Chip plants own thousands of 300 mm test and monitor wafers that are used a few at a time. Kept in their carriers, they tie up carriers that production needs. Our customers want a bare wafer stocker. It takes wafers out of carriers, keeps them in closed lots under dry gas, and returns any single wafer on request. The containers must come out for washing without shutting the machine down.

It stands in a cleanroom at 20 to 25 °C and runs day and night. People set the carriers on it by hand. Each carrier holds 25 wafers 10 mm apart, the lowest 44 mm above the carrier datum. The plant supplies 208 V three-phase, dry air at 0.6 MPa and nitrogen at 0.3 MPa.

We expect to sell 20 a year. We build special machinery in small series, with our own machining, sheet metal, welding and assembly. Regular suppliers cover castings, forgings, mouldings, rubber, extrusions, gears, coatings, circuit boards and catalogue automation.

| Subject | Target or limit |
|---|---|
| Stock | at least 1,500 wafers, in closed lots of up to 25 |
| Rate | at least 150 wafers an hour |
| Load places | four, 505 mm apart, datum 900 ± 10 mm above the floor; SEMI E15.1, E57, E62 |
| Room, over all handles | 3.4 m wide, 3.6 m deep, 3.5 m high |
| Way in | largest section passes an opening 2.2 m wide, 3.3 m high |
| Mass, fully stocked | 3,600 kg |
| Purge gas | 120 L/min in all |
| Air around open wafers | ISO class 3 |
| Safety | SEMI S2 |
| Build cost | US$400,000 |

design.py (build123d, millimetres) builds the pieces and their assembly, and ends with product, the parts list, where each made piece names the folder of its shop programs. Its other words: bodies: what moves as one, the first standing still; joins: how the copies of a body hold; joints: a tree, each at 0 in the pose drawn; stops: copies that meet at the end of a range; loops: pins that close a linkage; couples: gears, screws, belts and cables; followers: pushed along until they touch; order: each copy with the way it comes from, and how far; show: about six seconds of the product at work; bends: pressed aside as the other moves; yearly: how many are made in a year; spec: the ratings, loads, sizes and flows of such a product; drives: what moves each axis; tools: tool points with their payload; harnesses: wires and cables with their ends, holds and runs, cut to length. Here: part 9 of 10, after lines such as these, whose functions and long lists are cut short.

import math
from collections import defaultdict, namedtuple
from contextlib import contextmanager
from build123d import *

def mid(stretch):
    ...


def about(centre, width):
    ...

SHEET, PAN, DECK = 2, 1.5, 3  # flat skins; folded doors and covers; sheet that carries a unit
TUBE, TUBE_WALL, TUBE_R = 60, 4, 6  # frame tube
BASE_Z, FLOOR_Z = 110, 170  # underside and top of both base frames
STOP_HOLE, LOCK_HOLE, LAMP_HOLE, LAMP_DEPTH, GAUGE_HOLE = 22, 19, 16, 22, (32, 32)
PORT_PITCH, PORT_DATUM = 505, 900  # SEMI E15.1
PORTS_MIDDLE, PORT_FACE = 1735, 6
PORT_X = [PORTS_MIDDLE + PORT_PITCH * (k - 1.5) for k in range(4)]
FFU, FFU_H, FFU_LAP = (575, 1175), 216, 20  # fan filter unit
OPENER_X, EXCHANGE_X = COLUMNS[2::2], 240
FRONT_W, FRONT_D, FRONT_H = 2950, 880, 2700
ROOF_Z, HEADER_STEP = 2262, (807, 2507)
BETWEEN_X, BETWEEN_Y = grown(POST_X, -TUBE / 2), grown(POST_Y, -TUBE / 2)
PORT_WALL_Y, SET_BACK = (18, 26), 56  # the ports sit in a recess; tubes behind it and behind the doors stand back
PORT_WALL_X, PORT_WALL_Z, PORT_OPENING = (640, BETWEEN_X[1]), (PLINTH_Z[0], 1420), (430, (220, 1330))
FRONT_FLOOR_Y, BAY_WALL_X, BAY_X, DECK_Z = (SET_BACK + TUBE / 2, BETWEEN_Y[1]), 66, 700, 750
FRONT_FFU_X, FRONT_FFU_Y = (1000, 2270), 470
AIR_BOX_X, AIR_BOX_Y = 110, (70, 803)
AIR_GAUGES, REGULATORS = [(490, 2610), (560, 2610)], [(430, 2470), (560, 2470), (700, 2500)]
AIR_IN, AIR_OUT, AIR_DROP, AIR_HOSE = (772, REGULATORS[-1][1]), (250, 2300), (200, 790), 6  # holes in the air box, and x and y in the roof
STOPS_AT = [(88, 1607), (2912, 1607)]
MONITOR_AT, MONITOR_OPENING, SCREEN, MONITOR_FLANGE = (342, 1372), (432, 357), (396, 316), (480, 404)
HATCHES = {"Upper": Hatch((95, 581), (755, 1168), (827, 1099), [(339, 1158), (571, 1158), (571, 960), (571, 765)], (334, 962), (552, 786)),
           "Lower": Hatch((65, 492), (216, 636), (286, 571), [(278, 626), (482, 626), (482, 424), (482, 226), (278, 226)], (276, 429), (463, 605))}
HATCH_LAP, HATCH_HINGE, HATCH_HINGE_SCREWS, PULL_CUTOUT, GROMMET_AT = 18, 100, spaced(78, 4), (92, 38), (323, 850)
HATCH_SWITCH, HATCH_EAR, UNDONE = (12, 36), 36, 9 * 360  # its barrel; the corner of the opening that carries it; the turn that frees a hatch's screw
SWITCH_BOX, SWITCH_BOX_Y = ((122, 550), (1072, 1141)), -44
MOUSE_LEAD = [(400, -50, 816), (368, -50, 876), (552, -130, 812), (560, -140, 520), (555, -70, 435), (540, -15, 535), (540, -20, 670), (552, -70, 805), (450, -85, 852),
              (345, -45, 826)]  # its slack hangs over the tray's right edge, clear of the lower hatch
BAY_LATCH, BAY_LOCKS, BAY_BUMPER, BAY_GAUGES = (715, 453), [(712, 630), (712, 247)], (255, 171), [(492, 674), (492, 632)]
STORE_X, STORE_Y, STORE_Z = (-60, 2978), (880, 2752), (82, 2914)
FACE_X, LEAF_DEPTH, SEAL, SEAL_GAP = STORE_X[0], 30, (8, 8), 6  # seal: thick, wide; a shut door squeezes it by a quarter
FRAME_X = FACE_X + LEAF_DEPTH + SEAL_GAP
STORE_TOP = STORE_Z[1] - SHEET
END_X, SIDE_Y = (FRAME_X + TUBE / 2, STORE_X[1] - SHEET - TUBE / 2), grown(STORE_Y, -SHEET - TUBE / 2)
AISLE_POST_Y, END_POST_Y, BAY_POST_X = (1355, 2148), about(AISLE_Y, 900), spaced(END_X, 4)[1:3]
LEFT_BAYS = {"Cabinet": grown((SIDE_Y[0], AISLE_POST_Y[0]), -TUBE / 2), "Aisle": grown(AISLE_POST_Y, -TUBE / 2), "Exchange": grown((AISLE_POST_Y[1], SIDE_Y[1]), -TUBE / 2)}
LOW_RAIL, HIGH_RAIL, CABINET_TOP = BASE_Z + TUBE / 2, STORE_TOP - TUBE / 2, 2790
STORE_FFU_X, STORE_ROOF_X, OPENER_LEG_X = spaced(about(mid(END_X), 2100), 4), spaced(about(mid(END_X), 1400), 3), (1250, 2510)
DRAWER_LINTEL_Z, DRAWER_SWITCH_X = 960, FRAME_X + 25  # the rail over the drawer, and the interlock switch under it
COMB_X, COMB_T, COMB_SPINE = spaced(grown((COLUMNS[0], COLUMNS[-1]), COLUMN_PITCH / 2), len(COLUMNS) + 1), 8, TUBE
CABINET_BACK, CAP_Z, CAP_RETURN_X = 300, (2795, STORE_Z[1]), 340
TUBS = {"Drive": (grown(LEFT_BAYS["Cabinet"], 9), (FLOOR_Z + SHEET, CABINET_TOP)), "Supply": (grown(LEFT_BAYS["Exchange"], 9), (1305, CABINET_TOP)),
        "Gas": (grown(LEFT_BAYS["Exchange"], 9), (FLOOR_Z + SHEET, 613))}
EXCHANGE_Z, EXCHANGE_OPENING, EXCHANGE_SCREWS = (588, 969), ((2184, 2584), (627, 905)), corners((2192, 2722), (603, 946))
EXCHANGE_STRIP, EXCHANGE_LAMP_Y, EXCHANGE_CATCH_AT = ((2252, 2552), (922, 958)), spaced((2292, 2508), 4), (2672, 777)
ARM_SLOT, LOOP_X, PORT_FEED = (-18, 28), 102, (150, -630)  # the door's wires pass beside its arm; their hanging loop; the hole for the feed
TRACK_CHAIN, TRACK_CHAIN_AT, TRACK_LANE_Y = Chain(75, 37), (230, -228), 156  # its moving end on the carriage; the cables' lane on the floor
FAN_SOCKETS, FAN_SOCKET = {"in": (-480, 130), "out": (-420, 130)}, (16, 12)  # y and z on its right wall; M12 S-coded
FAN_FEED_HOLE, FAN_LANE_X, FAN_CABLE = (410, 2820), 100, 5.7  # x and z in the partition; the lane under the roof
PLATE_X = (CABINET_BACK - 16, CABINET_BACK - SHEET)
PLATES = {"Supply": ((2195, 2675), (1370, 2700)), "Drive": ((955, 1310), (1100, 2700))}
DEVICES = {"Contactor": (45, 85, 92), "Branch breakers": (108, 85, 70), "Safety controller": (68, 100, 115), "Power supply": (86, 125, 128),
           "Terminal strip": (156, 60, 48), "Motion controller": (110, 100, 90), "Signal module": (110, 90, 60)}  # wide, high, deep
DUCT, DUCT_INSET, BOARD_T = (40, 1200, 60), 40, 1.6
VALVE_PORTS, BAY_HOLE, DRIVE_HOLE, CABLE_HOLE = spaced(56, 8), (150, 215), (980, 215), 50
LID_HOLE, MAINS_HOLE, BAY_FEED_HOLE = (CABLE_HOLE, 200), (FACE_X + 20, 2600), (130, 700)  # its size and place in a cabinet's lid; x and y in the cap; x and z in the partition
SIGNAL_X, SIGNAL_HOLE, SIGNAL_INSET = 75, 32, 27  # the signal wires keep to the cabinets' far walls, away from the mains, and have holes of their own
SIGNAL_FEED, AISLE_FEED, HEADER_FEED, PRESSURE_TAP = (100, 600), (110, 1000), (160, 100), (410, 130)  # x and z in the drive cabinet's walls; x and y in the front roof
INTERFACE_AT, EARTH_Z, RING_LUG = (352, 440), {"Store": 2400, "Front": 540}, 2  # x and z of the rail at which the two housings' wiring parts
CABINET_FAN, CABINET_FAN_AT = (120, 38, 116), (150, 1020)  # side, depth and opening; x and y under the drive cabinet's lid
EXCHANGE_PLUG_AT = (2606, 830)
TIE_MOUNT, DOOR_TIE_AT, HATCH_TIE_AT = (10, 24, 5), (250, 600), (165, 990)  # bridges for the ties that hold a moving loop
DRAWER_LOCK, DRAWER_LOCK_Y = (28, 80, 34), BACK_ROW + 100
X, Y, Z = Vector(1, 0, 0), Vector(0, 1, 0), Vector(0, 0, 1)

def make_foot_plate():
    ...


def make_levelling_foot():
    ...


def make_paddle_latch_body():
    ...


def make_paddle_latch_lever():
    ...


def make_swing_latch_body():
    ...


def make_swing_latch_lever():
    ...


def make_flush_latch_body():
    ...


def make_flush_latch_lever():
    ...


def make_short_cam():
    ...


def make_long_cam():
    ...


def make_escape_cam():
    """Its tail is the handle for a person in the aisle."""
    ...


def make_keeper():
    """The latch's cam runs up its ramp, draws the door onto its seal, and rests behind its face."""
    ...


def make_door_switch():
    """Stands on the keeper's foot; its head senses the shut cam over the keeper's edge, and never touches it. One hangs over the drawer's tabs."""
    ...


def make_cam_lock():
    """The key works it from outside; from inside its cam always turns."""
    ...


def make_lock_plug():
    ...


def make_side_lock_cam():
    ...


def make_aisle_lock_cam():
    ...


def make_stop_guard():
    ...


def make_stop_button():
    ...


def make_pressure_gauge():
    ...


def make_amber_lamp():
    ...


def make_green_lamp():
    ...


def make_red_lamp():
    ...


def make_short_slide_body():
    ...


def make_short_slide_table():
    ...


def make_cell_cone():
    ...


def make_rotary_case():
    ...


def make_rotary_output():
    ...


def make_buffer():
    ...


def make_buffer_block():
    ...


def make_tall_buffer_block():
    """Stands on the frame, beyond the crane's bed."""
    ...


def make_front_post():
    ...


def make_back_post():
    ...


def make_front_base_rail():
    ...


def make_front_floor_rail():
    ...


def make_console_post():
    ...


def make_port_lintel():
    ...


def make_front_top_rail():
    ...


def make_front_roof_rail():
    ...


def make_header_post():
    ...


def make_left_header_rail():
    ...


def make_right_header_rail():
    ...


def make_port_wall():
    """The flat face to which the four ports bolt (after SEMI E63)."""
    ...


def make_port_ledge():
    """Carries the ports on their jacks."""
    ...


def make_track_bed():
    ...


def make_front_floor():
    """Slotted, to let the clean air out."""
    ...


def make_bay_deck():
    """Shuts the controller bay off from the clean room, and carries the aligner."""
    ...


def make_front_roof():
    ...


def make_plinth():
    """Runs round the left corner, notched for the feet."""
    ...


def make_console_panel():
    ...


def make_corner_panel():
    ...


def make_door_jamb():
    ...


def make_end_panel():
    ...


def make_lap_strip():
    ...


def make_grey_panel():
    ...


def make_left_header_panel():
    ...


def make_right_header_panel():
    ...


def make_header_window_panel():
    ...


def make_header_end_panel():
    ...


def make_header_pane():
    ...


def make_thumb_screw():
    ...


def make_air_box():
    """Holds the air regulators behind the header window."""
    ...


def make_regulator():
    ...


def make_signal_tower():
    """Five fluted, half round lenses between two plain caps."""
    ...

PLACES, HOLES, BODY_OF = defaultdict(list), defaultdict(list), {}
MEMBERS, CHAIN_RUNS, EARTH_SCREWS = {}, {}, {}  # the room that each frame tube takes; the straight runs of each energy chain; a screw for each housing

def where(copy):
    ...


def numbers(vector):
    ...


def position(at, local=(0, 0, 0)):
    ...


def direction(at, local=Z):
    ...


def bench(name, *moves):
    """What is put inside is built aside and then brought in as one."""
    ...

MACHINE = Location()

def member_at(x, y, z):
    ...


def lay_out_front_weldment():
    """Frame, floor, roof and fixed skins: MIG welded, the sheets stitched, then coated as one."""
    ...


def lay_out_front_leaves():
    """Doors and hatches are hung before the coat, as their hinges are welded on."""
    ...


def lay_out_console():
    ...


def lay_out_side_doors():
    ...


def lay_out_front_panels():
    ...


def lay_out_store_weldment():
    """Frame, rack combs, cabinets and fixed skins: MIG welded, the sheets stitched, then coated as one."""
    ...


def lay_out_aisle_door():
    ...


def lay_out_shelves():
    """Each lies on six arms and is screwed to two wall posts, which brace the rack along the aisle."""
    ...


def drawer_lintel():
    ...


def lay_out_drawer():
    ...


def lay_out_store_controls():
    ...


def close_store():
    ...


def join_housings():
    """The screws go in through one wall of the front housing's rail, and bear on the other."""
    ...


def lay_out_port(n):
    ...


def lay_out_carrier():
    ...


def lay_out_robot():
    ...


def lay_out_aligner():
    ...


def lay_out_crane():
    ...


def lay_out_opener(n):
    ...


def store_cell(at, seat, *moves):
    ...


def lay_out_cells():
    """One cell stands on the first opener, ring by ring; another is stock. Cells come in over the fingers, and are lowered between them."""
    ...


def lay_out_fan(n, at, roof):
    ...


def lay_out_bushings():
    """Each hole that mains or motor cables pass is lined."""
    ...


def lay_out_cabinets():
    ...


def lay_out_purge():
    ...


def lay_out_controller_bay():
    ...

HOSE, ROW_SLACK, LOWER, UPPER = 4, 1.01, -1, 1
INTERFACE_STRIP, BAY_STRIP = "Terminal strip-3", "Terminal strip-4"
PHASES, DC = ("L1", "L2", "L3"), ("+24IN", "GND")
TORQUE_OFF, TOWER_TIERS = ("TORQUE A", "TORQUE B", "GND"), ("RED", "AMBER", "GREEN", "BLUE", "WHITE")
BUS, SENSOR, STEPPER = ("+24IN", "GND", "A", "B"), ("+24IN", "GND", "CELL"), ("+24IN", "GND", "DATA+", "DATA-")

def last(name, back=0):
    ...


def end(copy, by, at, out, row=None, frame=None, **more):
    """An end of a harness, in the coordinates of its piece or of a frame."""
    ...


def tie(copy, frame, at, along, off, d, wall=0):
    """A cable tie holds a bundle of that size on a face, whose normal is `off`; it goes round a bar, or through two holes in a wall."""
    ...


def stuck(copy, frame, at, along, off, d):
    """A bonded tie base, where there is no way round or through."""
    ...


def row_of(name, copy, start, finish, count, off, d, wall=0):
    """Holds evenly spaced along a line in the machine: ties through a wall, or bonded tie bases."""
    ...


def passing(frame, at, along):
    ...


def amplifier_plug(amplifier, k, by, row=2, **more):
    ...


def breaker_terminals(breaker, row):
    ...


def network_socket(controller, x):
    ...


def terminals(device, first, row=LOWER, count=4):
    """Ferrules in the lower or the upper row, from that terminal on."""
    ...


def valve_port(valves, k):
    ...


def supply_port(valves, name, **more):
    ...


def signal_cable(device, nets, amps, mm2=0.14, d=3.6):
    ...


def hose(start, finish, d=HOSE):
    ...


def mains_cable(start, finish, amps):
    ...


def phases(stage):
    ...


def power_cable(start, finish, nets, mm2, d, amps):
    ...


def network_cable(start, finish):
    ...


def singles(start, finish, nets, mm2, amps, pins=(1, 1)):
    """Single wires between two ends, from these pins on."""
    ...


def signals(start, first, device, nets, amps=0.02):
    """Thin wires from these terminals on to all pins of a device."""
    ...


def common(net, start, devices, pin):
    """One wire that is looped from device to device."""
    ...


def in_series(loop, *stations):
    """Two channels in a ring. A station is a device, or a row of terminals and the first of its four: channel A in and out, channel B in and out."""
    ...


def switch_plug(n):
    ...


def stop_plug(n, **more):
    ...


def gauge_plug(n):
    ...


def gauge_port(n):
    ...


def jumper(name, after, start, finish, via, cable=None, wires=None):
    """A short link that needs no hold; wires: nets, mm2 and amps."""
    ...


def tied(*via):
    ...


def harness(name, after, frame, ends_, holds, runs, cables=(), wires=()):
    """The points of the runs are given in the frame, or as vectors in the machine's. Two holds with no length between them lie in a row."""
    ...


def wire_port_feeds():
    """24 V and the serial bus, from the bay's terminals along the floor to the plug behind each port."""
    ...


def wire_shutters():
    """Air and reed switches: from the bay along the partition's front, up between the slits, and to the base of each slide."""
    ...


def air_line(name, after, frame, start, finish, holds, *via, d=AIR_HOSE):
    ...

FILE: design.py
def pipe_air():
    """Dry air from above, through three filter regulators, down the partition to the bay's manifold, and on along the floor from port to port."""
    roof, floor, deck, bay, fitted, level, lane = "Front roof-1", "Front floor-1", "Bay deck-1", "Valve manifold-1", last("Regulator"), FLOOR_Z + SHEET, TRACK_LANE_Y - 54
    inlets, outlets = ([end(f"Regulator-{k}", "fitting", (38 * way, 0, 36), X * way) for k in range(len(REGULATORS), 0, -1)] for way in (-1, 1))
    back = AIR_BOX_X + SHEET
    air_line("Air supply", fitted, MACHINE, {"by": "open", "at": (back + AIR_HOSE / 2, AIR_IN[0], FRONT_H + 25), "out": numbers(-Z)}, inlets[0],
             {"box": tie("Air box-1", MACHINE, (back, AIR_IN[0], FRONT_H - 60), -Z, X, AIR_HOSE, SHEET)}, 86, "box", 255, (back + 28, AIR_IN[0], AIR_IN[1] + 25), (AIR_BOX_X, *AIR_IN))
    for k, (start, finish, length) in enumerate(zip(outlets, inlets[1:], (75, 55)), 1):
        air_line(f"Air stage {k}", fitted, MACHINE, start, finish, {}, length)
    for k, length in enumerate((205, 195), 1):
        air_line(f"Air gauge {k}", fitted, MACHINE, end(f"Regulator-{k}", "fitting", (0, 0, 0), -Z), gauge_port(len(BAY_GAUGES) + k), {}, length, d=HOSE)
    air_line("Room pressure", "@header panel", MACHINE, gauge_port(len(PLACES["Pressure gauge"])), end(roof, "fitting", (*PRESSURE_TAP, ROOF_Z + SHEET), Z, frame=MACHINE), {}, 170, d=HOSE)
    x, y = AIR_DROP
    holds = {
        **{f"roof {k}": stuck(roof, MACHINE, (x, along, ROOF_Z + SHEET), Y, Z, AIR_HOSE) for k, along in enumerate((340, 690), 1)},
        **{f"wall {k}": stuck("Left partition-1", MACHINE, (x, STORE_Y[0], z), -Z, -Y, AIR_HOSE) for k, z in enumerate((2050, 1650, 1250, 850), 1)},
        "deck": tie(deck, MACHINE, (x + 80, 720, DECK_Z - DECK), X - Y, -Z, AIR_HOSE, DECK),
        "corner": tie(deck, MACHINE, (BAY_X - 80, 400, DECK_Z - DECK), X - Y, -Z, AIR_HOSE, DECK),
    }
    air_line("Air drop", fitted, MACHINE, outlets[-1], supply_port(bay, "in"), holds, 415, (60, 270, 2330), (AIR_BOX_X, *AIR_OUT), "roof 1", 360, "roof 2", 365, (x, y - 25, ROOF_Z + 25), (x, y, ROOF_Z),
             "wall 1", 410, "wall 2", 410, "wall 3", 410, "wall 4", 280, (x + 10, 840, DECK_Z - 15), "deck", 485, "corner", 145)
    for n, x in enumerate(PORT_X, 1):
        at, later = Pos(x, PORT_FACE, PORT_DATUM), {"after": f"@port {n}"}
        holds = {"floor": stuck(floor, MACHINE, (x + 40, lane, level), X, Z, AIR_HOSE), "plate": {**stuck(f"Port plate-{n}", at, (125, 0, -520), Z, -Y, AIR_HOSE), **later}}
        if n == 1:
            holds["leaves"] = tie(deck, MACHINE, (BAY_X - DECK, 104, 600), -Z, -X, AIR_HOSE, DECK)
            via = (330, "leaves", 740, (690, 104, 380), (660, 125, 250), (BAY_X, BAY_HOLE[0] - 8, BAY_HOLE[1] + 15))
        else:
            holds["leaves"] = stuck(f"Port plate-{n - 1}", at, (140 - PORT_PITCH, 0, -520), -Z, -Y, AIR_HOSE)
            via = (235, (138 - PORT_PITCH, -28, -360), "leaves", 565, (PORT_FEED[0] + 6 - PORT_PITCH, 6, PORT_FEED[1] + 6))
        air_line(f"Air to port {n}", f"@port {max(n - 1, 1)}", at if n > 1 else MACHINE, supply_port(f"Port manifold-{n - 1}" if n > 1 else bay, "through"), supply_port(f"Port manifold-{n}", "in", **later), holds,
                 *via, "floor", 310, position(at, (PORT_FEED[0] - 8, 6, PORT_FEED[1] + 4)), "plate", 235, position(at, (122, -28, -360)))


def fan_plug(n, socket):
    return end(f"Fan case-{n}", "M12 power 3", (FFU[0] / 2 + FAN_SOCKET[1], *FAN_SOCKETS[socket]), X, Y, exit=numbers(-Z), fitted_in_place=True, keyed="pins in, sockets out")


def wire_fans():
    """Two cables cross under the roof from the supply cabinet and leave through the partition; each feeds a row of units, which are linked one to the next."""
    roof, front, wall, strip, first = "Store roof-1", "Front roof-1", "Left partition-1", "Terminal strip-1", len(STORE_FFU_X) + 1
    (x, z), top, level, lane = FAN_FEED_HOLE, STORE_Z[1], ROOF_Z + SHEET, STORE_Y[0] - 25
    ends_ = {"store terminals": terminals(strip, 22, UPPER, 3), "front terminals": terminals(strip, 25, UPPER, 3), "store": fan_plug(1, "in"), "front": fan_plug(first, "in")}
    holds = {
        "plate": on_plate("Supply", 2410, 2640, Z, 11),
        **{f"roof {k}": stuck(roof, MACHINE, (FAN_LANE_X, y, STORE_TOP), -Y, -Z, 11) for k, y in enumerate((2270, 1900, 1530, 1160), 1)},
        "outside": stuck(wall, MACHINE, (x + 90, STORE_Y[0], z), X, -Y, 11),
        "edge": stuck(roof, MACHINE, (x + 260, STORE_Y[0] + 90, top), Y, Z, 6),
        "beside": stuck(roof, where("Fan case-1"), (FFU[0] / 2 + 25, -620, 0), Y, Z, 6),
        "down": stuck(wall, MACHINE, (x + 170, STORE_Y[0], 2500), -Z, -Y, 6),
        **{f"behind {k}": stuck(front, MACHINE, (along, lane, level), X, Z, 6) for k, along in enumerate((720, 1030, 1340), 1)},
    }
    runs = [
        ["store terminals", 200, "plate"], ["front terminals", 205, "plate"],
        tied("plate", 440, lid_hole("Supply"), "roof 1", 385, "roof 2", 385, "roof 3", 385, "roof 4", 595, (x - 20, 980, z + 5), (x, STORE_Y[0], z), "outside"),
        ["outside", 315, (x + 220, STORE_Y[0] - 20, top - 30), "edge", 250, "beside", 210, "store"],
        ["outside", 380, "down", 310, "behind 1", 320, "behind 2", 320, "behind 3", 220, "front"],
    ]
    harness("Fans", last("Fan case"), MACHINE, ends_, holds, runs, [mains_cable("store terminals", "store", 3.4), mains_cable("front terminals", "front", 1.7)])
    for n in range(1, len(STORE_FFU_X)):
        at, pitch = where(f"Fan case-{n}") * Pos(FFU[0] / 2, 0, 0), STORE_FFU_X[1] - STORE_FFU_X[0]
        holds = {name: stuck(f"Store roof-{1 + (position(at, (along, 0, 0)).X > mid(END_X))}", at, (along, -680, 0), X, Z, 6) for name, along in (("leaves", 150), ("arrives", pitch - 70))}
        harness(f"Fan link {n}", last("Fan case"), at, {"out": fan_plug(n, "out"), "in": fan_plug(n + 1, "in")}, holds,
                [["out", 360, (75, -560, 5), "leaves", 495, "arrives", 315, (pitch + 20, -620, 15), "in"]], [mains_cable("out", "in", 2.6)])
    at = where(f"Fan case-{first}") * Pos(FFU[0] / 2, 0, 0)
    holds = {f"lane {k}": stuck(front, at, (20, y, 0), -Y, Z, 6) for k, y in enumerate((-600, -1100, -1600), 1)}
    harness(f"Fan link {first}", last("Fan case"), at, {"out": fan_plug(first, "out"), "in": fan_plug(first + 1, "in")}, holds,
            [["out", 250, "lane 1", 515, "lane 2", 515, "lane 3", 220, "in"]], [mains_cable("out", "in", 0.9)])


def on_plate(name, y, z, along, d):
    return tie(f"{name} plate-1", MACHINE, (PLATE_X[0], y, z), along, -X, d, DECK)


def lid_hole(name, aside=0):
    return FRAME_X + TUBE + LID_HOLE[1] + aside, mid(TUBS[name][0]), CABINET_TOP


def wire_supply():
    """From above to the breaker, through the filter to the busbar, and from there to the contactors and the two branches."""
    strip, branches, supply, safety, fitted = "Terminal strip-1", "Branch breakers-1", "Power supply-1", "Safety controller-1", "@supply plate"
    ends_ = {"mains": {"by": "open", "at": (*MAINS_HOLE, CAP_Z[1] + 6), "out": numbers(-Z)}, "breaker": breaker_terminals("Breaker-1", UPPER), "earth": terminals(strip, 18, UPPER, 1)}
    holds = {
        "gland": {"by": "Mains gland-1", **passing(where("Mains gland-1"), (0, 0, 15), Z)},
        "lid": stuck("Wide lid-2", MACHINE, (130, 2540, CABINET_TOP + SHEET), X - Y, Z, 10),
        "top": on_plate("Supply", 2520, 2650, Y, 10),
        **{f"edge {k}": on_plate("Supply", 2645, z, -Z, 9) for k, z in enumerate((2540, 2170, 1800), 1)},
    }
    runs = [{"via": ["mains", 23, "gland", 240, (-10, 2590, 2840), "lid", 370, lid_hole("Supply", 11), "top", 190, "edge 1", 385, "edge 2", 385, "edge 3", 195, "breaker"], "cover": "grey sleeve"}, ["top", 265, "earth"]]
    harness("Supply mains", fitted, MACHINE, ends_, holds, runs, wires=singles("mains", "breaker", PHASES, 4, 17) + singles("mains", "earth", ["PE"], 4, 0, (4, 1)))
    line, load = (end("Mains filter-1", "ferrule", (0, 98 * row, 42), Y * row, X, pitch=12) for row in (LOWER, UPPER))
    jumper("Breaker to filter", fitted, breaker_terminals("Breaker-1", LOWER), line, [300, (190, 2560, 1600)], wires=(phases("switched"), 4, 17))
    jumper("Filter to busbar", fitted, load, terminals(branches, 4, LOWER, 3), [230], wires=(phases("busbar"), 4, 17))
    jumper("Busbar to contactor", fitted, terminals(branches, 0, LOWER, 3), terminals("Contactor-2", 0, LOWER, 3), [80], wires=(phases("busbar"), 4, 14))
    jumper("Contactor link", fitted, terminals("Contactor-2", 0, UPPER, 3), terminals("Contactor-1", 0, UPPER, 3), [70], wires=(phases("between"), 4, 14))
    jumper("Output link", fitted, terminals(supply, 4, UPPER, 2), terminals(strip, 0, UPPER, 2), [175, (140, 2520, 2520), (200, 2505, 2490)], wires=(DC, 4, 19))
    ends_ = {"branches": terminals(branches, 0, UPPER), "supply": terminals(supply, 0, LOWER, 3), "strip": terminals(strip, 21, LOWER, 3)}
    wires = (singles("branches", "supply", phases("control")[:2], 1.5, 2.6) + singles("branches", "strip", phases("fans")[:2], 1.5, 5.1, (3, 2))
             + singles("strip", "supply", ["PE"], 1.5, 0, (1, 3)))
    runs = [["branches", 145, "middle"], ["middle", 225, "supply"], ["middle", 195, "strip"]]
    harness("Supply branches", fitted, MACHINE, ends_, {"middle": on_plate("Supply", 2483, 2295, Z, 7)}, runs, wires=wires)
    ends_ = {"fuses": terminals(strip, 2, LOWER, 2), "safety": terminals(safety, 0, UPPER, 6),
             **{f"coil {k}": end(f"Contactor-{k}", "ferrule", (0, DEVICES["Contactor"][1] / 2, 25), Y, X, pitch=20) for k in (1, 2)}}
    wires = singles("fuses", "safety", DC, 0.75, 0.8) + [wire for k in (1, 2) for wire in singles("safety", f"coil {k}", (f"COIL {k}", "GND"), 0.75, 0.2, (1 + 2 * k, 1))]
    runs = [["safety", 160, "row"], ["row", 235, "fuses"], ["row", 180, "coil 1"], ["row", 130, "coil 2"]]
    harness("Supply coils", fitted, MACHINE, ends_, {"row": on_plate("Supply", 2440, 2250, Y, 7)}, runs, wires=wires)


def wire_feeders():
    """The drives' mains and 24 V cross under the roof in a conduit, and come down the drive cabinet's duct."""
    strip, controller, amplifier, fitted = "Terminal strip-2", "Motion controller-1", "Servo amplifier-1", "Backup supply-1"
    duct_y, duct_zs = PLATES["Drive"][0][0] + DUCT_INSET, about(mid(PLATES["Drive"][1]), DUCT[1])
    ends_ = {"contactor": terminals("Contactor-1", 0, LOWER, 3), "source": terminals("Terminal strip-1", 4, UPPER, 3),
             "breaker": breaker_terminals("Breaker-2", UPPER), "strip": terminals(strip, 25, LOWER, 3)}
    holds = {
        "low": on_plate("Supply", 2450, 2020, -Y, 9), "side": on_plate("Supply", 2295, 2150, Z, 9), "high": on_plate("Supply", 2295, 2480, Z, 9), "top": on_plate("Supply", 2370, 2640, Z, 13),
        **{f"roof {k}": stuck("Store roof-1", MACHINE, (FAN_LANE_X + 35, y, STORE_TOP), -Y, -Z, 19) for k, y in enumerate((2250, 1790, 1330), 1)},
        "duct top": on_plate("Drive", duct_y, duct_zs[1] + 60, -Z, 14), "duct foot": on_plate("Drive", duct_y, duct_zs[0] - 60, -Z, 14),
    }
    runs = [
        tied("contactor", 220, "low", 230, "side", 340, "high", 190, "top"), tied("source", 245, "top"),
        tied("top", 445, lid_hole("Supply", -11), "roof 1"), {"via": ["roof 1", 475, "roof 2", 475, "roof 3"], "cover": "conduit 16"}, tied("roof 3", 555, lid_hole("Drive"), "duct top"),
        {"via": ["duct top", DUCT[1] + 128, *((PLATE_X[0] - 18, duct_y, z) for z in duct_zs[::-1]), "duct foot"], "in": "Wiring duct-2"}, tied("duct foot", 370, (240, 1050, 1190), (160, 1170, 1290), "breaker"), tied("duct foot", 365, (240, 1050, 1240), "strip"),
    ]
    harness("Feeders", fitted, MACHINE, ends_, holds, runs, wires=singles("contactor", "breaker", phases("safe"), 4, 14) + singles("source", "strip", (*DC, "PE"), 4, 17))
    ends_ = {"drives": breaker_terminals("Breaker-2", LOWER), "fuses": terminals(strip, 25, UPPER, 3),
             "power": amplifier_plug(amplifier, 0, "pluggable 5.08 4"), "logic": amplifier_plug(amplifier, 1, "pluggable 3.81 2")}
    wires = singles("drives", "power", phases("drives"), 2.5, 11) + singles("fuses", "logic", DC, 0.75, 2) + singles("fuses", "power", ["PE"], 2.5, 0, (3, 4))
    holds = {f"wall {k}": stuck("Drive tub-1", MACHINE, (140, TUBS["Drive"][0][1] - SHEET, z), Z, -Y, 8) for k, z in enumerate((1330, 1690), 1)}
    runs = [tied("drives", 225, "wall 1", 375, "wall 2"), tied("fuses", 410, "wall 2"), tied("wall 2", 360, (40, 1290, 1880), "power"), ["wall 2", 380, (30, 1280, 1880), "logic"]]
    harness("Feeders amplifier", fitted, MACHINE, ends_, holds, runs, wires=wires)
    links = [f"{side} {net}" for side in ("left", "right") * len(OPENER_X) for net in STEPPER[2:]]
    wires = singles("outputs", "fingers", DC, 0.75, 0.9) + [wire for k in range(0, len(links), 2) for wire in singles("outputs", "fingers", links[k:k + 2], 0.25, 0.01, (3 + k, 3 + 2 * k))]
    harness("Feeders controller", fitted, MACHINE, {"outputs": terminals(controller, 0, UPPER, 10), "fingers": terminals(strip, 0, UPPER, 16)}, {}, [tied("outputs", 185, "fingers")], wires=wires)
    jumper("Crane network", fitted, network_socket(controller, 20), amplifier_plug(amplifier, 4, "RJ45"), [625, (10, 1150, 1750)], network_cable("from", "to"))
    holds = {f"back {k}": stuck("Drive tub-1", MACHINE, (PLATE_X[1], 1150, z), -Z, -X, 10) for k, z in enumerate((980, 560), 1)}
    ends_ = {"charge": terminals(strip, 20, LOWER, 2), "battery": end("Backup supply-1", "ferrule", (40, 0, 220), Z, Y, pitch=10)}
    harness("Feeders backup", fitted, MACHINE, ends_, {"plate": on_plate("Drive", 1150, 1300, -Z, 10), **holds},
            [["charge", 255, "plate", 360, "back 1", 435, "back 2", 195, "battery"]], [power_cable("charge", "battery", DC, 4, 10, 17)])


def wire_bay():
    """Mains, 24 V and the network go on from the drive cabinet through its wall and the partition."""
    deck, strip, controller, computer, first, second = "Bay deck-1", BAY_STRIP, "Motion controller-2", "Computer-1", "Servo amplifier-1", "Servo amplifier-2"
    fitted = "@front housing"
    (x, z), under, near = BAY_FEED_HOLE, DECK_Z - DECK, TUBS["Drive"][0][0] + SHEET
    ends_ = {"mains out": amplifier_plug(first, 2, "pluggable 5.08 4"), "mains in": amplifier_plug(second, 0, "pluggable 5.08 4"),
             "network out": amplifier_plug(first, 5, "RJ45"), "network in": amplifier_plug(second, 4, "RJ45"),
             "low out": terminals("Terminal strip-2", 22, LOWER, 2), "low in": terminals(strip, 8, UPPER, 2)}
    holds = {
        **{f"side {k}": stuck("Drive tub-1", MACHINE, (x, near, level), -Z, Y, d) for k, (level, d) in enumerate(((1700, 14), (1280, 17), (860, 17)), 1)},
        "deck 1": tie(deck, MACHINE, (x + 40, 690, under), X - 2 * Y, -Z, 17, DECK), "deck 2": tie(deck, MACHINE, (450, 350, under), 2 * X - Y, -Z, 10, DECK),
    }
    runs = [
        ["mains out", 470, (0, 1080, 1900), "side 1"], ["network out", 380, "side 1"], ["low out", 305, "side 2"],
        tied("side 1", 435, "side 2", 435, "side 3", 470, (x, near + 50, z + 50), (x, near, z), (x, STORE_Y[0], z), "deck 1"),
        ["deck 1", 370, "mains in"], ["deck 1", 405, "network in"], ["deck 1", 465, "deck 2", 385, "low in"],
    ]
    cables = [power_cable("mains out", "mains in", (*phases("drives"), "PE"), 2.5, 9.5, 4), network_cable("network out", "network in"), power_cable("low out", "low in", DC, 4, 10, 14)]
    harness("Bay feed", fitted, MACHINE, ends_, holds, runs, cables)
    ends_ = {"fuses": terminals(strip, 10, LOWER, 2), "bus": network_socket(controller, 20),
             "computer": end(computer, "pluggable 5.08 2", (145, -20, 45), X, Y), "host": end(computer, "RJ45", (145, -70, 45), X, Y)}
    runs = [["fuses", 330, "floor"], ["bus", 345, "floor"], ["floor", 150, "computer"], ["floor", 140, "host"]]
    harness("Bay computer", fitted, MACHINE, ends_, {"floor": tie("Front floor-1", MACHINE, (560, 240, FLOOR_Z + SHEET), -X, Z, 11, SHEET)}, runs,
            [power_cable("fuses", "computer", DC, 1, 6, 3.8), network_cable("bus", "host")])
    jumper("Robot network", fitted, network_socket(controller, -20), amplifier_plug(second, 5, "RJ45"), [440], network_cable("from", "to"))
    jumper("Robot logic", fitted, terminals(strip, 0, UPPER, 2), amplifier_plug(second, 1, "pluggable 3.81 2"), [490, (450, 450, 520)], power_cable("from", "to", DC, 0.75, 5.4, 1.6))
    jumper("Serial bus", fitted, terminals(controller, 0, UPPER), terminals(strip, 24, UPPER), [75], wires=(BUS, 0.5, 0.9))
    jumper("Valve lead", fitted, terminals(controller, 8, UPPER, 7), end("Valve manifold-1", "JST PH 7", (32, 20, 9), X, Y), [360],
           wires=(("+24IN", "ROBOT VACUUM", "ALIGNER VACUUM", "SHUTTER 1", "SHUTTER 2", "ROBOT VENT", "ALIGNER VENT"), 0.2, 0.1))


def signal_hole(name, z):
    return SIGNAL_X, TUBS[name][0][1] - SIGNAL_INSET, z


def exchange_plug(out, mate, **more):
    return end("Exchange panel-1", "JST SM 6", (FACE_X + PAN + 5, *EXCHANGE_PLUG_AT), out, Y, MACHINE, mates=mate, **more)


def wire_exchange_panel():
    """Its lamps and the drawer's release are wired on the bench, to one plug."""
    panel, inside, z = "Exchange panel-1", FACE_X + PAN, EXCHANGE_OPENING[1][1] + 12
    lamps = {f"lamp {k}": copy for k, copy in enumerate((last("Red lamp"), last("Green lamp", 1), last("Green lamp"), last("Amber lamp")), 1)}
    ends_ = {"plug": exchange_plug(Z, "Store signals.exchange"), "release": end("Drawer release-1", "solder", (25, 0, -24), (2 * Y - Z).normalized(), X, pitch=5),
             **{name: end(copy, "solder", (0, 0, -LAMP_DEPTH), -(3 * X + Z).normalized(), Y, pitch=4.6) for name, copy in lamps.items()}}
    row = row_of("top", panel, *((inside, y + 55, z) for y in EXCHANGE_LAMP_Y[::3]), len(lamps), X, 4)
    holds = {**row, "side": stuck(panel, MACHINE, (inside, EXCHANGE_PLUG_AT[0], z - 35), -Z, X, 4)}
    runs = [["plug", 48, "side", 68, "top 4", 76, "top 3", 76, "top 2", 76, "top 1"], *([hold, 68, name] for name, hold in zip(lamps, row)), ["side", 165, "release"]]
    devices = (*lamps, "release")
    wires = [wire for k, name in enumerate(devices, 1) for wire in signals("plug", k, name, [name.upper()])] + common("GND", "plug.6", devices[::-1], 2)
    harness("Exchange panel", "Drawer release-1", MACHINE, ends_, holds, runs, wires=wires)

def wire_store_signals():
    """Interlocks, purge and exchange port: up the far bay, under the roof, down the drive cabinet, and out to the interface terminals."""
    safety, controller, back, far, wall = "Safety controller-1", "Motion controller-1", STORE_Y[1] - SHEET, TUBS["Supply"][0][1] - SHEET, TUBS["Drive"][0][1] - SHEET
    gas_top, supply_floor, (feed_x, feed_z) = TUBS["Gas"][1][1], TUBS["Supply"][1][0], SIGNAL_FEED
    doors = {"supply door": 7, "gas door": 8, "drive door": 5, "aisle door": 1, "vent door": 6}
    ends_ = {
        "safe inputs": terminals(safety, 0, LOWER, 11), "safe outputs": terminals(safety, 6, UPPER, 5), "interface": terminals(INTERFACE_STRIP, 0, UPPER, 12),
        "inputs": terminals(controller, 13, LOWER, 6), "outputs": terminals(controller, 10, UPPER, 9), "amplifier": amplifier_plug("Servo amplifier-1", 3, "pluggable 3.81 3"),
        **{name: switch_plug(n) for name, n in doors.items()},
        "drawer": switch_plug(2), "drawer inputs": end(safety, "pluggable 3.81 4", (0, 0, DEVICES["Safety controller"][2]), Z, X),
        **{f"mirror {k}": end(f"Contactor-{k}", "ferrule", (0, 0, DEVICES["Contactor"][2]), Z, X, pitch=10) for k in (1, 2)},
        "stop": stop_plug(3), "aisle stop": stop_plug(4), "mode": end("Mode selector-1", "JST XH 2", (0, 0, -40), -Z, X), "exchange": exchange_plug(-Z, "Exchange panel.plug", after="@exchange panel"),
        "lock": end("Drawer lock-1", "lead", (DRAWER_LOCK[0] / 2, 20, DRAWER_LOCK[2]), (Y + Z).normalized()),
        "gas valve": end("Gas valve-1", "JST XH 2", (0, 0, 62), Z, X), "flow": end("Flow meter-1", "JST XH 3", (0, 0, 55), Z, X),
        "oxygen": end("Oxygen sensor-1", "JST XH 3", (0, 0, -24), -Z, X), "oxygen alarm": end("Oxygen sensor-1", "Micro-Fit 2x2", (-15, 0, -24), -Z, X),
    }
    riser = row_of("back", "Back corner panel-1", (SIGNAL_X, back, 740), (SIGNAL_X, back, 1160), 3, -Y, 7)
    supply = row_of("supply", "Supply tub-1", (SIGNAL_X, far, 1440), (SIGNAL_X, far, 2640), 6, -Y, 9)
    roof = row_of("roof", "Store roof-1", (SIGNAL_X, 2540, STORE_TOP), (SIGNAL_X, 1440, STORE_TOP), 5, -Z, 9)
    upper = row_of("upper", "Drive tub-1", (SIGNAL_X, wall, 2680), (SIGNAL_X, wall, 2120), 3, -Y, 9)
    lower = row_of("lower", "Drive tub-1", (SIGNAL_X, wall, 1660), (SIGNAL_X, wall, 520), 5, -Y, 7)
    cross = row_of("cross", member_at(0, 1100, feed_z), (FRAME_X + TUBE, 1200, feed_z + 15), (FRAME_X + TUBE, 1050, feed_z + 15), 2, X, 6)
    lintel = row_of("lintel", drawer_lintel(), *((END_X[0], y, DRAWER_LINTEL_Z - TUBE / 2) for y in (2380, 2580)), 2, -Z, 4)
    holds = {
        **riser, **supply, **roof, **upper, **lower, **cross, **lintel,
        "contactors": stuck("Supply plate-1", MACHINE, (PLATE_X[0], 2520, 2225), -Y, -X, 4),
        "gas wall": stuck("Gas tub-1", MACHINE, (SIGNAL_X, far, 510), Z, -Y, 4), "gas back": stuck("Gas tub-1", MACHINE, (PLATE_X[1], 2450, 470), Z, -X, 4),
        "gas lid": stuck("Wide lid-3", MACHINE, (170, 2570, gas_top), Y - X, -Z, 4),
        "comb": stuck("Back comb-1", MACHINE, (COMB_X[0] - COMB_T / 2, 2620, 680), Y, -X, 3), "behind lock": stuck("Back corner panel-1", MACHINE, (300, back, 760), Z - 2 * X, -Y, 3),
        "corner post": stuck(member_at(0, SIDE_Y[1], 800), MACHINE, (END_X[0] + 10, LEFT_BAYS["Exchange"][1], 730), X, -Y, 4),
        "under floor": stuck("Wide lid-1", MACHINE, (SIGNAL_X, 2570, supply_floor - SHEET), Y, -Z, 4), "on floor": stuck("Wide lid-1", MACHINE, (150, 2570, supply_floor), 2 * Y - X, Z, 4),
        **{f"plate {k}": on_plate("Supply", 2335, z, Z, 7) for k, z in enumerate((2330, 2600), 1)},
        "under lid": stuck("Wide lid-2", MACHINE, (120, 2520, CABINET_TOP), Y, -Z, 7),
        "aisle post": stuck("Door post-1", MACHINE, (FRAME_X + TUBE, AISLE_POST_Y[0] + 10, AISLE_FEED[1] + 10), -Y - Z, X, 4),
        "partition": stuck("Left partition-1", MACHINE, (feed_x + 80, STORE_Y[0], feed_z - 20), X - Z, -Y, 6),
    }
    runs = [
        tied("safe inputs", 305, (160, 2335, 2170), "plate 1", "plate 2", 360, "under lid", 265, "supply 6"), tied("safe outputs", 205, "plate 1"),
        tied("gas door", 170, "gas wall", 270, signal_hole("Gas", gas_top), "back 1"),
        ["gas valve", 215, "gas back"], ["flow", 215, "gas back"], tied("gas back", 255, "gas lid", 305, signal_hole("Gas", gas_top), "back 1"),
        tied("exchange", 200, "corner post", 270, "back 2"), ["lock", 135, "comb", 265, "behind lock", 315, "back 2"], tied(*riser, 315, signal_hole("Supply", supply_floor), *supply),
        tied("stop", 280, "under floor", 255, signal_hole("Supply", supply_floor), "supply 1"), ["mode", 180, "under floor"], ["oxygen", 190, "on floor"], tied("on floor", 225, "supply 1"), ["oxygen alarm", 190, "on floor"],
        ["supply door", 190, "supply 4"],
        tied("drawer", 120, *lintel, 215, "back 2"), tied("drawer inputs", 275, "plate 1"), ["mirror 1", 190, "contactors"], ["mirror 2", 170, "contactors"], tied("contactors", 240, "plate 1"),
        tied("supply 6", 355, signal_hole("Supply", CABINET_TOP), *roof, 315, signal_hole("Drive", CABINET_TOP), *upper, *lower),
        tied("amplifier", 275, "upper 3"), ["drive door", 145, "lower 1"], ["aisle stop", 190, "lower 2"], tied("outputs", 235, "lower 1"), tied("inputs", 305, "lower 1"),
        tied("aisle door", 95, "aisle post", 205, (AISLE_FEED[0], wall, AISLE_FEED[1]), "lower 3"), ["vent door", 165, "lower 5"],
        tied("lower 4", 280, *cross, 290, (feed_x, TUBS["Drive"][0][0], feed_z), (feed_x, STORE_Y[0], feed_z), "partition", 170, "interface"),
    ]
    wires = [
        *in_series("STOP", "safe inputs", "stop", "aisle stop", "interface"), *in_series("DOOR", ("safe inputs", 5), "oxygen alarm", *doors, ("interface", 5)), *signals("safe inputs", 9, "mode", ("TEST", "TEACH")),
        *in_series("DRAWER", "drawer inputs", "drawer"),
        *signals("interface", 12, "mirror 1", ["RESET"]), *signals("mirror 1", 2, "mirror 2", ["RESET 1"]), ["RESET 2", "mirror 2.2", "safe inputs.11", "AWG24 flex white", 0.02],
        *signals("safe outputs", 1, "gas valve", ("GAS", "GND"), 0.3), *signals("safe outputs", 3, "amplifier", TORQUE_OFF), *signals("interface", 9, "amplifier", TORQUE_OFF),
        *signals("inputs", 1, "flow", (*DC, "FLOW"), 0.1), *signals("inputs", 4, "oxygen", (*DC, "OXYGEN"), 0.1),
        *signals("outputs", 1, "exchange", ("LAMP 1", "LAMP 2", "LAMP 3", "LAMP 4", "RELEASE", "GND")), *signals("outputs", 7, "lock", ("LOCK", "GND", "LOCKED"), 0.2),
    ]
    harness("Store signals", "Mode selector-1", MACHINE, ends_, holds, runs, wires=wires)


def wire_front_signals():
    """From the interface along the bay's sill and up the corner post: doors, stop buttons, the console's switches and the header."""
    module, deck, hatch, wall, post_x, roof_z, switch_z = "Signal module-1", "Bay deck-1", "Upper hatch-1", BAY_WALL_X + DECK, BETWEEN_X[0], ROOF_Z + SHEET, mid(SWITCH_BOX[1])
    switches = dict(zip(("power", "start", "pause", "key", "reset", "mute"), ("Power button-1", "Square button-1", "Square button-2", "Key switch-1", "Round button-1", "Round button-2")))
    gauges = {"air 1": 3, "air 2": 4, "room": 5}
    ends_ = {
        "interface": terminals(INTERFACE_STRIP, 0, LOWER, 8), "safe reset": terminals(INTERFACE_STRIP, 11, LOWER, 1), "inputs": terminals(module, 0, LOWER, 16), "outputs": terminals(module, 0, UPPER, 10),
        "side door": switch_plug(3), "bay door": switch_plug(4), "left stop": stop_plug(1), "right stop": stop_plug(2),
        **{f"{side.lower()} hatch": end(f"Hatch switch-{n}", "lead", (0, 0, -HATCH_SWITCH[1]), -Z) for n, side in enumerate(HATCHES, 1)},
        **{name: end(copy, "solder", (0, 0, -32), -Z, X, pitch=3) for name, copy in switches.items()}, **{name: gauge_plug(n) for name, n in gauges.items()},
        "tower": end("Signal tower-1", "JST PH 6", (0, 0, 0), -Z, X, fitted_in_place=True), "buzzer": end("Buzzer-1", "JST XH 2", (0, 0, -30), -Z, X),
    }
    sill = row_of("sill", deck, (wall, 720, FLOOR_Z + 18), (wall, 450, FLOOR_Z + 18), 2, X, 10)
    post = row_of("post", "Front post-1", (post_x, 42, 400), (post_x, 42, 2080), 9, X, 10, TUBE_WALL)
    back = row_of("back post", "Back post-1", (post_x, 840, 1440), (post_x, 840, 660), 4, X, 4)
    panel = row_of("panel", "Console panel-1", (240, SHEET, 1780), (520, SHEET, 1780), 2, Y, 4)
    hatches = row_of("hatches", "Console panel-1", (400, SHEET, 700), (180, SHEET, 700), 2, Y, 5)
    lintel = row_of("lintel", "Port lintel-1", (900, 45, PORT_WALL_Z[1] + TUBE), (2760, 45, PORT_WALL_Z[1] + TUBE), 7, Z, 4)
    strip = row_of("strip", hatch, (350, 0, switch_z - 45), (240, 0, switch_z - 45), 2, Y, 5)
    holds = {
        **sill, **post, **back, **panel, **hatches, **lintel, **strip,
        "partition": stuck("Left partition-1", MACHINE, (190, STORE_Y[0], 300), -X, -Y, 10), "jamb": stuck(deck, MACHINE, (wall, 785, 430), -Z, X, 5),
        "under rail": stuck("Left partition-1", MACHINE, (360, STORE_Y[0], 300), -X, -Y, 9), "corner": stuck(deck, MACHINE, (wall, 120, 290), Z - Y, X, 10),
        "hinge": tie("Tie bridge-2", where("Tie bridge-2"), (0, 0, TIE_MOUNT[2]), -Y, Z, 6),
        "console post": stuck("Console post-1", MACHINE, (BAY_X - TUBE / 2, FRONT_FLOOR_Y[0], 1720), X - Z, Y, 4),
        "header": stuck("Air box-1", MACHINE, (AIR_BOX_X + SHEET, HEADER_FEED[1], 2360), Z, X, 7), "gauges": stuck("Air box-1", MACHINE, (AIR_BOX_X + SHEET, 340, 2600), Y, X, 4),
        "roof": stuck("Front roof-1", MACHINE, (260, 80, roof_z), X, Z, 4),
    }
    runs = [
        tied("inputs", 160, "under rail", "partition", 260, *sill, 360, "corner", 142, *post, 340, (*HEADER_FEED, ROOF_Z), "header"),
        tied("outputs", 280, (420, 780, 420), "under rail"), tied("interface", 170, "partition"), ["safe reset", 190, "partition"],
        tied("side door", 130, *back, 270, "jamb", 230, "partition"), tied("bay door", 210, (wall, 735, 545), "jamb"), tied("left stop", 210, "post 6"),
        {"via": ["post 7", 245, *panel, 210, "console post", 360, *lintel, 275, (STOPS_AT[1][0] - 20, 105, STOPS_AT[1][1] - 10), "right stop"], "cover": "sleeve"},
        ["power", 140, "hinge"], ["start", 160, "hinge"], ["pause", 80, "strip 2"], ["key", 120, "strip 2"], ["reset", 70, "strip 1"], ["mute", 120, "strip 1"], tied(*strip, 120, "hinge"),
        {"via": ["hinge", 250, "post 3"], "cover": "spiral"},
        tied("upper hatch", 215, "hatches 1"), tied("lower hatch", 160, "hatches 1"), tied(*hatches, 180, "post 2"),
        ["header", 155, "tower"], tied("header", 385, "gauges"), ["gauges", 180, "air 1"], ["gauges", 260, "air 2"], tied("header", 210, "roof"), ["roof", 170, "buzzer"], ["roof", 245, "room"],
    ]
    wires = [
        *in_series("FRONT STOP", "interface", "left stop", "right stop"), *in_series("FRONT DOOR", ("interface", 5), "bay door", "side door", "lower hatch", "upper hatch"),
        *(wire for k, name in enumerate(switches, 1) for wire in signals("inputs", k, name, [name.upper()])), *common("+24IN", "inputs.7", switches, 2), *signals("safe reset", 1, "reset", ["RESET"]),
        *(wire for k, name in enumerate(gauges) for wire in signals("inputs", 8 + 3 * k, name, (*DC, name.upper()), 0.05)),
        *signals("outputs", 1, "tower", (*TOWER_TIERS, "GND"), 0.25), *signals("outputs", 7, "buzzer", ("BUZZER", "GND"), 0.1), *singles("outputs", "power", ("POWER LAMP", "GND"), 0.2, 0.02, (9, 3)),
    ]
    harness("Front signals", "@header panel", MACHINE, ends_, holds, runs, wires=wires)


def wire_interface():
    """The signal module's bus, and the robot's safe torque off."""
    fitted, deck = "@front housing", row_of("deck", "Bay deck-1", (500, 290, DECK_Z - DECK), (500, 760, DECK_Z - DECK), 3, -Z, 6)
    ends_ = {"module terminals": terminals("Motion controller-2", 4, UPPER), "module": terminals("Signal module-1", 15, UPPER)}
    harness("Interface bus", fitted, MACHINE, ends_, deck, [["module terminals", 355, *deck, 325, "module"]], [signal_cable("module", BUS, 0.7, 0.5, 5.6)])
    jumper("Robot torque off", fitted, terminals(INTERFACE_STRIP, 8, LOWER, 3), amplifier_plug("Servo amplifier-2", 3, "pluggable 3.81 3"), [460], wires=(TORQUE_OFF, 0.5, 0.02))


def wire_bay_gauges():
    """The two ejectors' vacuum is read on the bay door; hoses and leads hang in a loop to it."""
    deck, door, under, names = "Bay deck-1", "Bay door-1", DECK_Z - DECK, ("hand", "chuck")
    across = {f"deck {k}": tie(deck, MACHINE, (x, y, under), Y - 5 * X, -Z, 9, DECK) for k, (x, y) in enumerate(((540, 230), (360, 265), (180, 300)), 1)}
    holds = {**across, "door": tie("Tie bridge-1", where("Tie bridge-1"), (0, 0, TIE_MOUNT[2]), Y, Z, 9), "door top": stuck(door, MACHINE, (PAN, 370, 690), Y, X, 9)}
    ends_, runs, cables = {}, [tied(*across), {"via": ["deck 3", 440, (60, 290, 500), "door"], "cover": "spiral"}, tied("door", 175, "door top")], []
    for k, name in enumerate(names):
        ends_ |= {f"{name} terminals": terminals("Motion controller-2", 6 + 3 * k, LOWER, 3), name: gauge_plug(k + 1),
                  f"{name} ejector": valve_port("Valve manifold-1", 2 * k + 1), f"{name} port": gauge_port(k + 1)}
        runs += [[f"{name} terminals", 410, "deck 1"], [f"{name} ejector", 320, (625, 300, 580), "deck 1"], ["door top", 160, name], ["door top", 160, f"{name} port"]]
        cables += [signal_cable(name, (*DC, "HELD"), 0.05), hose(f"{name} ejector", f"{name} port")]
    harness("Bay gauges", "@front housing", MACHINE, ends_, holds, runs, cables)


def monitor_socket(by, x):
    return end("Monitor-1", by, (x, -SCREEN[1] / 2 - 12, -35), -Y, X)


def wire_monitor():
    """Picture, USB and 24 V, up the console's post."""
    post = row_of("post", "Console post-1", (BAY_X - TUBE, SET_BACK, 320), (BAY_X - TUBE, SET_BACK, 980), 4, -X, 10)
    ends_ = {"fuses": terminals(BAY_STRIP, 10, UPPER, 2), "video": end("Computer-1", "HDMI", (120, -110, 45), -Y, X), "host": end("Computer-1", "USB-A", (85, -110, 45), -Y, X),
             "supply": monitor_socket("pluggable 3.81 2", 180), "picture": monitor_socket("HDMI", 150), "hub": monitor_socket("USB-B", 115)}
    runs = [["video", 340, "post 1"], ["host", 380, "post 1"], ["fuses", 475, (570, 200, 580), "post 3"], tied(*post), ["post 4", 260, "supply"], ["post 4", 260, "picture"], ["post 4", 295, "hub"]]
    cables = [power_cable("fuses", "supply", DC, 0.75, 5.4, 1.3), {"kind": "HDMI cable", "d": 5, "from": "video", "to": "picture"}, {"kind": "USB cable", "d": 4, "from": "host", "to": "hub", "amps": 0.5}]
    harness("Monitor", "@front housing", MACHINE, ends_, post, runs, cables)


def wire_desk():
    """The leads of keyboard and mouse go through the hatch's grommet, and along its hinge to the monitor's hub."""
    hatch, (x, z), names = "Upper hatch-1", GROMMET_AT, ("mouse", "keyboard")
    ends_ = {"mouse": end("Mouse-1", "lead", (0, 54, 7), Y), "keyboard": end("Keyboard-1", "lead", (0, 90, 10), Y),
             **{f"{name} plug": end("Monitor-1", "USB-A", (-170, y, -56), -Z, X, keyed="either socket serves") for name, y in zip(names, (-60, -80))}}
    holds = {"grommet": stuck(hatch, MACHINE, (x - 70, 0, z), -X, Y, 6), "hinge": stuck(hatch, MACHINE, (195, 0, z + 50), Z, Y, 6),
             "post": tie("Front post-1", MACHINE, (BETWEEN_X[0], 18, 1150), Z, X, 6, TUBE_WALL)}
    runs = [["mouse", 1680, *MOUSE_LEAD, (x + 3, 0, z), "grommet"], ["keyboard", 180, (x - 3, 0, z), "grommet"], ["grommet", 88, "hinge", 315, "post"], *(["post", 255, f"{name} plug"] for name in names)]
    cables = [{"kind": "USB cable", "d": 3.5, "from": name, "to": f"{name} plug", "amps": 0.1} for name in names]
    harness("Desk", "Mouse-1", MACHINE, ends_, holds, runs, cables)


def earth_lug(housing, out):
    screw = where(EARTH_SCREWS[housing])
    return {"on": EARTH_SCREWS[housing], "by": "ring M6", "at": numbers(position(screw, -Z * RING_LUG)), "out": numbers(out), "row": numbers(direction(screw))}


def wire_earth():
    """Each housing's frame has its own wire from the earth terminals."""
    near, (x, z) = TUBS["Drive"][0][0] + SHEET, BAY_FEED_HOLE
    harness("Store earth", EARTH_SCREWS["Store"], MACHINE, {"bar": terminals("Terminal strip-1", 18, LOWER, 1), "frame": earth_lug("Store", X)},
            {"wall": stuck("Supply tub-1", MACHINE, (130, TUBS["Supply"][0][0] + SHEET, EARTH_Z["Store"]), -X, Y, 5)}, [["bar", 310, (195, 2260, EARTH_Z["Store"]), "wall", 120, "frame"]],
            wires=singles("bar", "frame", ["PE"], 4, 0))
    wall = row_of("wall", "Drive tub-1", (x + 50, near, 1350), (x + 50, near, 830), 3, Y, 5)
    harness("Front earth", "@front housing", MACHINE, {"bar": terminals("Terminal strip-2", 24, LOWER, 1), "frame": earth_lug("Front", Z)}, wall,
            [["bar", 225, *wall, 390, (x + 15, near, z - 8), (x + 15, STORE_Y[0], z - 8), "frame"]], wires=singles("bar", "frame", ["PE"], 4, 0))


def wire_cabinet_fan():
    near = TUBS["Drive"][0][0] + SHEET
    wall = row_of("wall", "Drive tub-1", (180, near, 2660), (180, near, 1660), 5, Y, 3)
    ends_ = {"fan": end("Cabinet fan-1", "lead", (30, CABINET_FAN[0] / 2, 30), (Y + Z).normalized()), "fuses": terminals("Terminal strip-2", 20, UPPER, 2)}
    harness("Cabinet fan", "Cabinet fan-1", MACHINE, ends_, wall, [{"via": ["fan", 110, *wall, 245, "fuses"], "cover": "twisted"}], wires=signals("fuses", 1, "fan", DC, 0.3))


lay_out_store_weldment()
lay_out_aisle_door()
lay_out_purge()
lay_out_bushings()
lay_out_cabinets()
wire_supply()
wire_feeders()
wire_cabinet_fan()
lay_out_shelves()
lay_out_drawer()
for number in range(1, len(OPENER_X) + 1):
    lay_out_opener(number)
lay_out_cells()
lay_out_crane()
store_cell(where("Fork-1"), "Fork-1", Z * 80)
with bench("front housing", -X * 3, -Y * 500):  # rolled up to the store, and pushed along it until the bolt holes meet
    lay_out_front_weldment()
    lay_out_front_leaves()
    lay_out_console()
    lay_out_side_doors()
    lay_out_controller_bay()
join_housings()
wire_earth()
wire_bay()
wire_interface()
wire_bay_gauges()
wire_monitor()
wire_desk()
wire_shutters()
lay_out_aligner()
lay_out_robot()
for number in range(1, len(PORT_X) + 1):
    lay_out_port(number)
wire_port_feeds()
lay_out_carrier()
for number, x in enumerate(STORE_FFU_X, 1):
    lay_out_fan(number, Pos(x, mid(STORE_Y), STORE_Z[1]), f"Store roof-{(number + 1) // 2}")
for number, x in enumerate(FRONT_FFU_X, len(STORE_FFU_X) + 1):
    lay_out_fan(number, Pos(x, FRONT_FFU_Y, ROOF_Z + SHEET) * Rot(0, 0, 90), "Front roof-1")
wire_fans()
lay_out_front_panels()
pipe_air()
wire_front_signals()
lay_out_store_controls()
wire_exchange_panel()
wire_store_signals()
close_store()


def copies_of(piece, name):
    return [at * piece for at in PLACES[name]]


if __name__ == "__main__":
    assembly = Compound(children=[
        *copies_of(make_foot_plate(), "Foot plate"),  # Foot plate
        *copies_of(make_levelling_foot(), "Levelling foot"),  # Levelling foot
        *copies_of(make_paddle_latch_body(), "Paddle latch body"),  # Paddle latch body
        *copies_of(make_paddle_latch_lever(), "Paddle latch lever"),  # Paddle latch lever
        *copies_of(make_swing_latch_body(), "Swing latch body"),  # Swing latch body
        *copies_of(make_swing_latch_lever(), "Swing latch lever"),  # Swing latch lever
        *copies_of(make_flush_latch_body(), "Flush latch body"),  # Flush latch body
        *copies_of(make_flush_latch_lever(), "Flush latch lever"),  # Flush latch lever
        *copies_of(make_short_cam(), "Short cam"),  # Short cam
        *copies_of(make_long_cam(), "Long cam"),  # Long cam
        *copies_of(make_escape_cam(), "Escape cam"),  # Escape cam
        *copies_of(make_keeper(), "Keeper"),  # Keeper
        *copies_of(make_door_switch(), "Door switch"),  # Door switch
        *copies_of(make_cam_lock(), "Cam lock"),  # Cam lock
        *copies_of(make_lock_plug(), "Lock plug"),  # Lock plug
        *copies_of(make_side_lock_cam(), "Side lock cam"),  # Side lock cam
        *copies_of(make_aisle_lock_cam(), "Aisle lock cam"),  # Aisle lock cam
        *copies_of(make_stop_guard(), "Stop guard"),  # Stop guard
        *copies_of(make_stop_button(), "Stop button"),  # Stop button
        *copies_of(make_pressure_gauge(), "Pressure gauge"),  # Pressure gauge
        *copies_of(make_amber_lamp(), "Amber lamp"),  # Amber lamp
        *copies_of(make_green_lamp(), "Green lamp"),  # Green lamp
        *copies_of(make_red_lamp(), "Red lamp"),  # Red lamp
        *copies_of(make_short_slide_body(), "Short slide body"),  # Short slide body
        *copies_of(make_short_slide_table(), "Short slide table"),  # Short slide table
        *copies_of(make_cell_cone(), "Cell cone"),  # Cell cone
        *copies_of(make_rotary_case(), "Rotary case"),  # Rotary case
        *copies_of(make_rotary_output(), "Rotary output"),  # Rotary output
        *copies_of(make_buffer(), "Buffer"),  # Buffer
        *copies_of(make_buffer_block(), "Buffer block"),  # Buffer block
        *copies_of(make_tall_buffer_block(), "Tall buffer block"),  # Tall buffer block
        *copies_of(make_front_post(), "Front post"),  # Front post
        *copies_of(make_back_post(), "Back post"),  # Back post
        *copies_of(make_front_base_rail(), "Front base rail"),  # Front base rail
        *copies_of(make_front_floor_rail(), "Front floor rail"),  # Front floor rail
        *copies_of(make_console_post(), "Console post"),  # Console post
        *copies_of(make_port_lintel(), "Port lintel"),  # Port lintel
        *copies_of(make_front_top_rail(), "Front top rail"),  # Front top rail
        *copies_of(make_front_roof_rail(), "Front roof rail"),  # Front roof rail
        *copies_of(make_header_post(), "Header post"),  # Header post
        *copies_of(make_left_header_rail(), "Left header rail"),  # Left header rail
        *copies_of(make_right_header_rail(), "Right header rail"),  # Right header rail
        *copies_of(make_port_wall(), "Port wall"),  # Port wall
        *copies_of(make_port_ledge(), "Port ledge"),  # Port ledge
        *copies_of(make_track_bed(), "Track bed"),  # Track bed
        *copies_of(make_front_floor(), "Front floor"),  # Front floor
        *copies_of(make_bay_deck(), "Bay deck"),  # Bay deck
        *copies_of(make_front_roof(), "Front roof"),  # Front roof
        *copies_of(make_plinth(), "Plinth"),  # Plinth
        *copies_of(make_console_panel(), "Console panel"),  # Console panel
        *copies_of(make_corner_panel(), "Corner panel"),  # Corner panel
        *copies_of(make_door_jamb(), "Door jamb"),  # Door jamb
        *copies_of(make_end_panel(), "End panel"),  # End panel
        *copies_of(make_lap_strip(), "Lap strip"),  # Lap strip
        *copies_of(make_grey_panel(), "Grey panel"),  # Grey panel
        *copies_of(make_left_header_panel(), "Left header panel"),  # Left header panel
        *copies_of(make_right_header_panel(), "Right header panel"),  # Right header panel
        *copies_of(make_header_window_panel(), "Header window panel"),  # Header window panel
        *copies_of(make_header_end_panel(), "Header end panel"),  # Header end panel
        *copies_of(make_header_pane(), "Header pane"),  # Header pane
        *copies_of(make_thumb_screw(), "Thumb screw"),  # Thumb screw
        *copies_of(make_air_box(), "Air box"),  # Air box
        *copies_of(make_regulator(), "Regulator"),  # Regulator
        *copies_of(make_signal_tower(), "Signal tower"),  # Signal tower
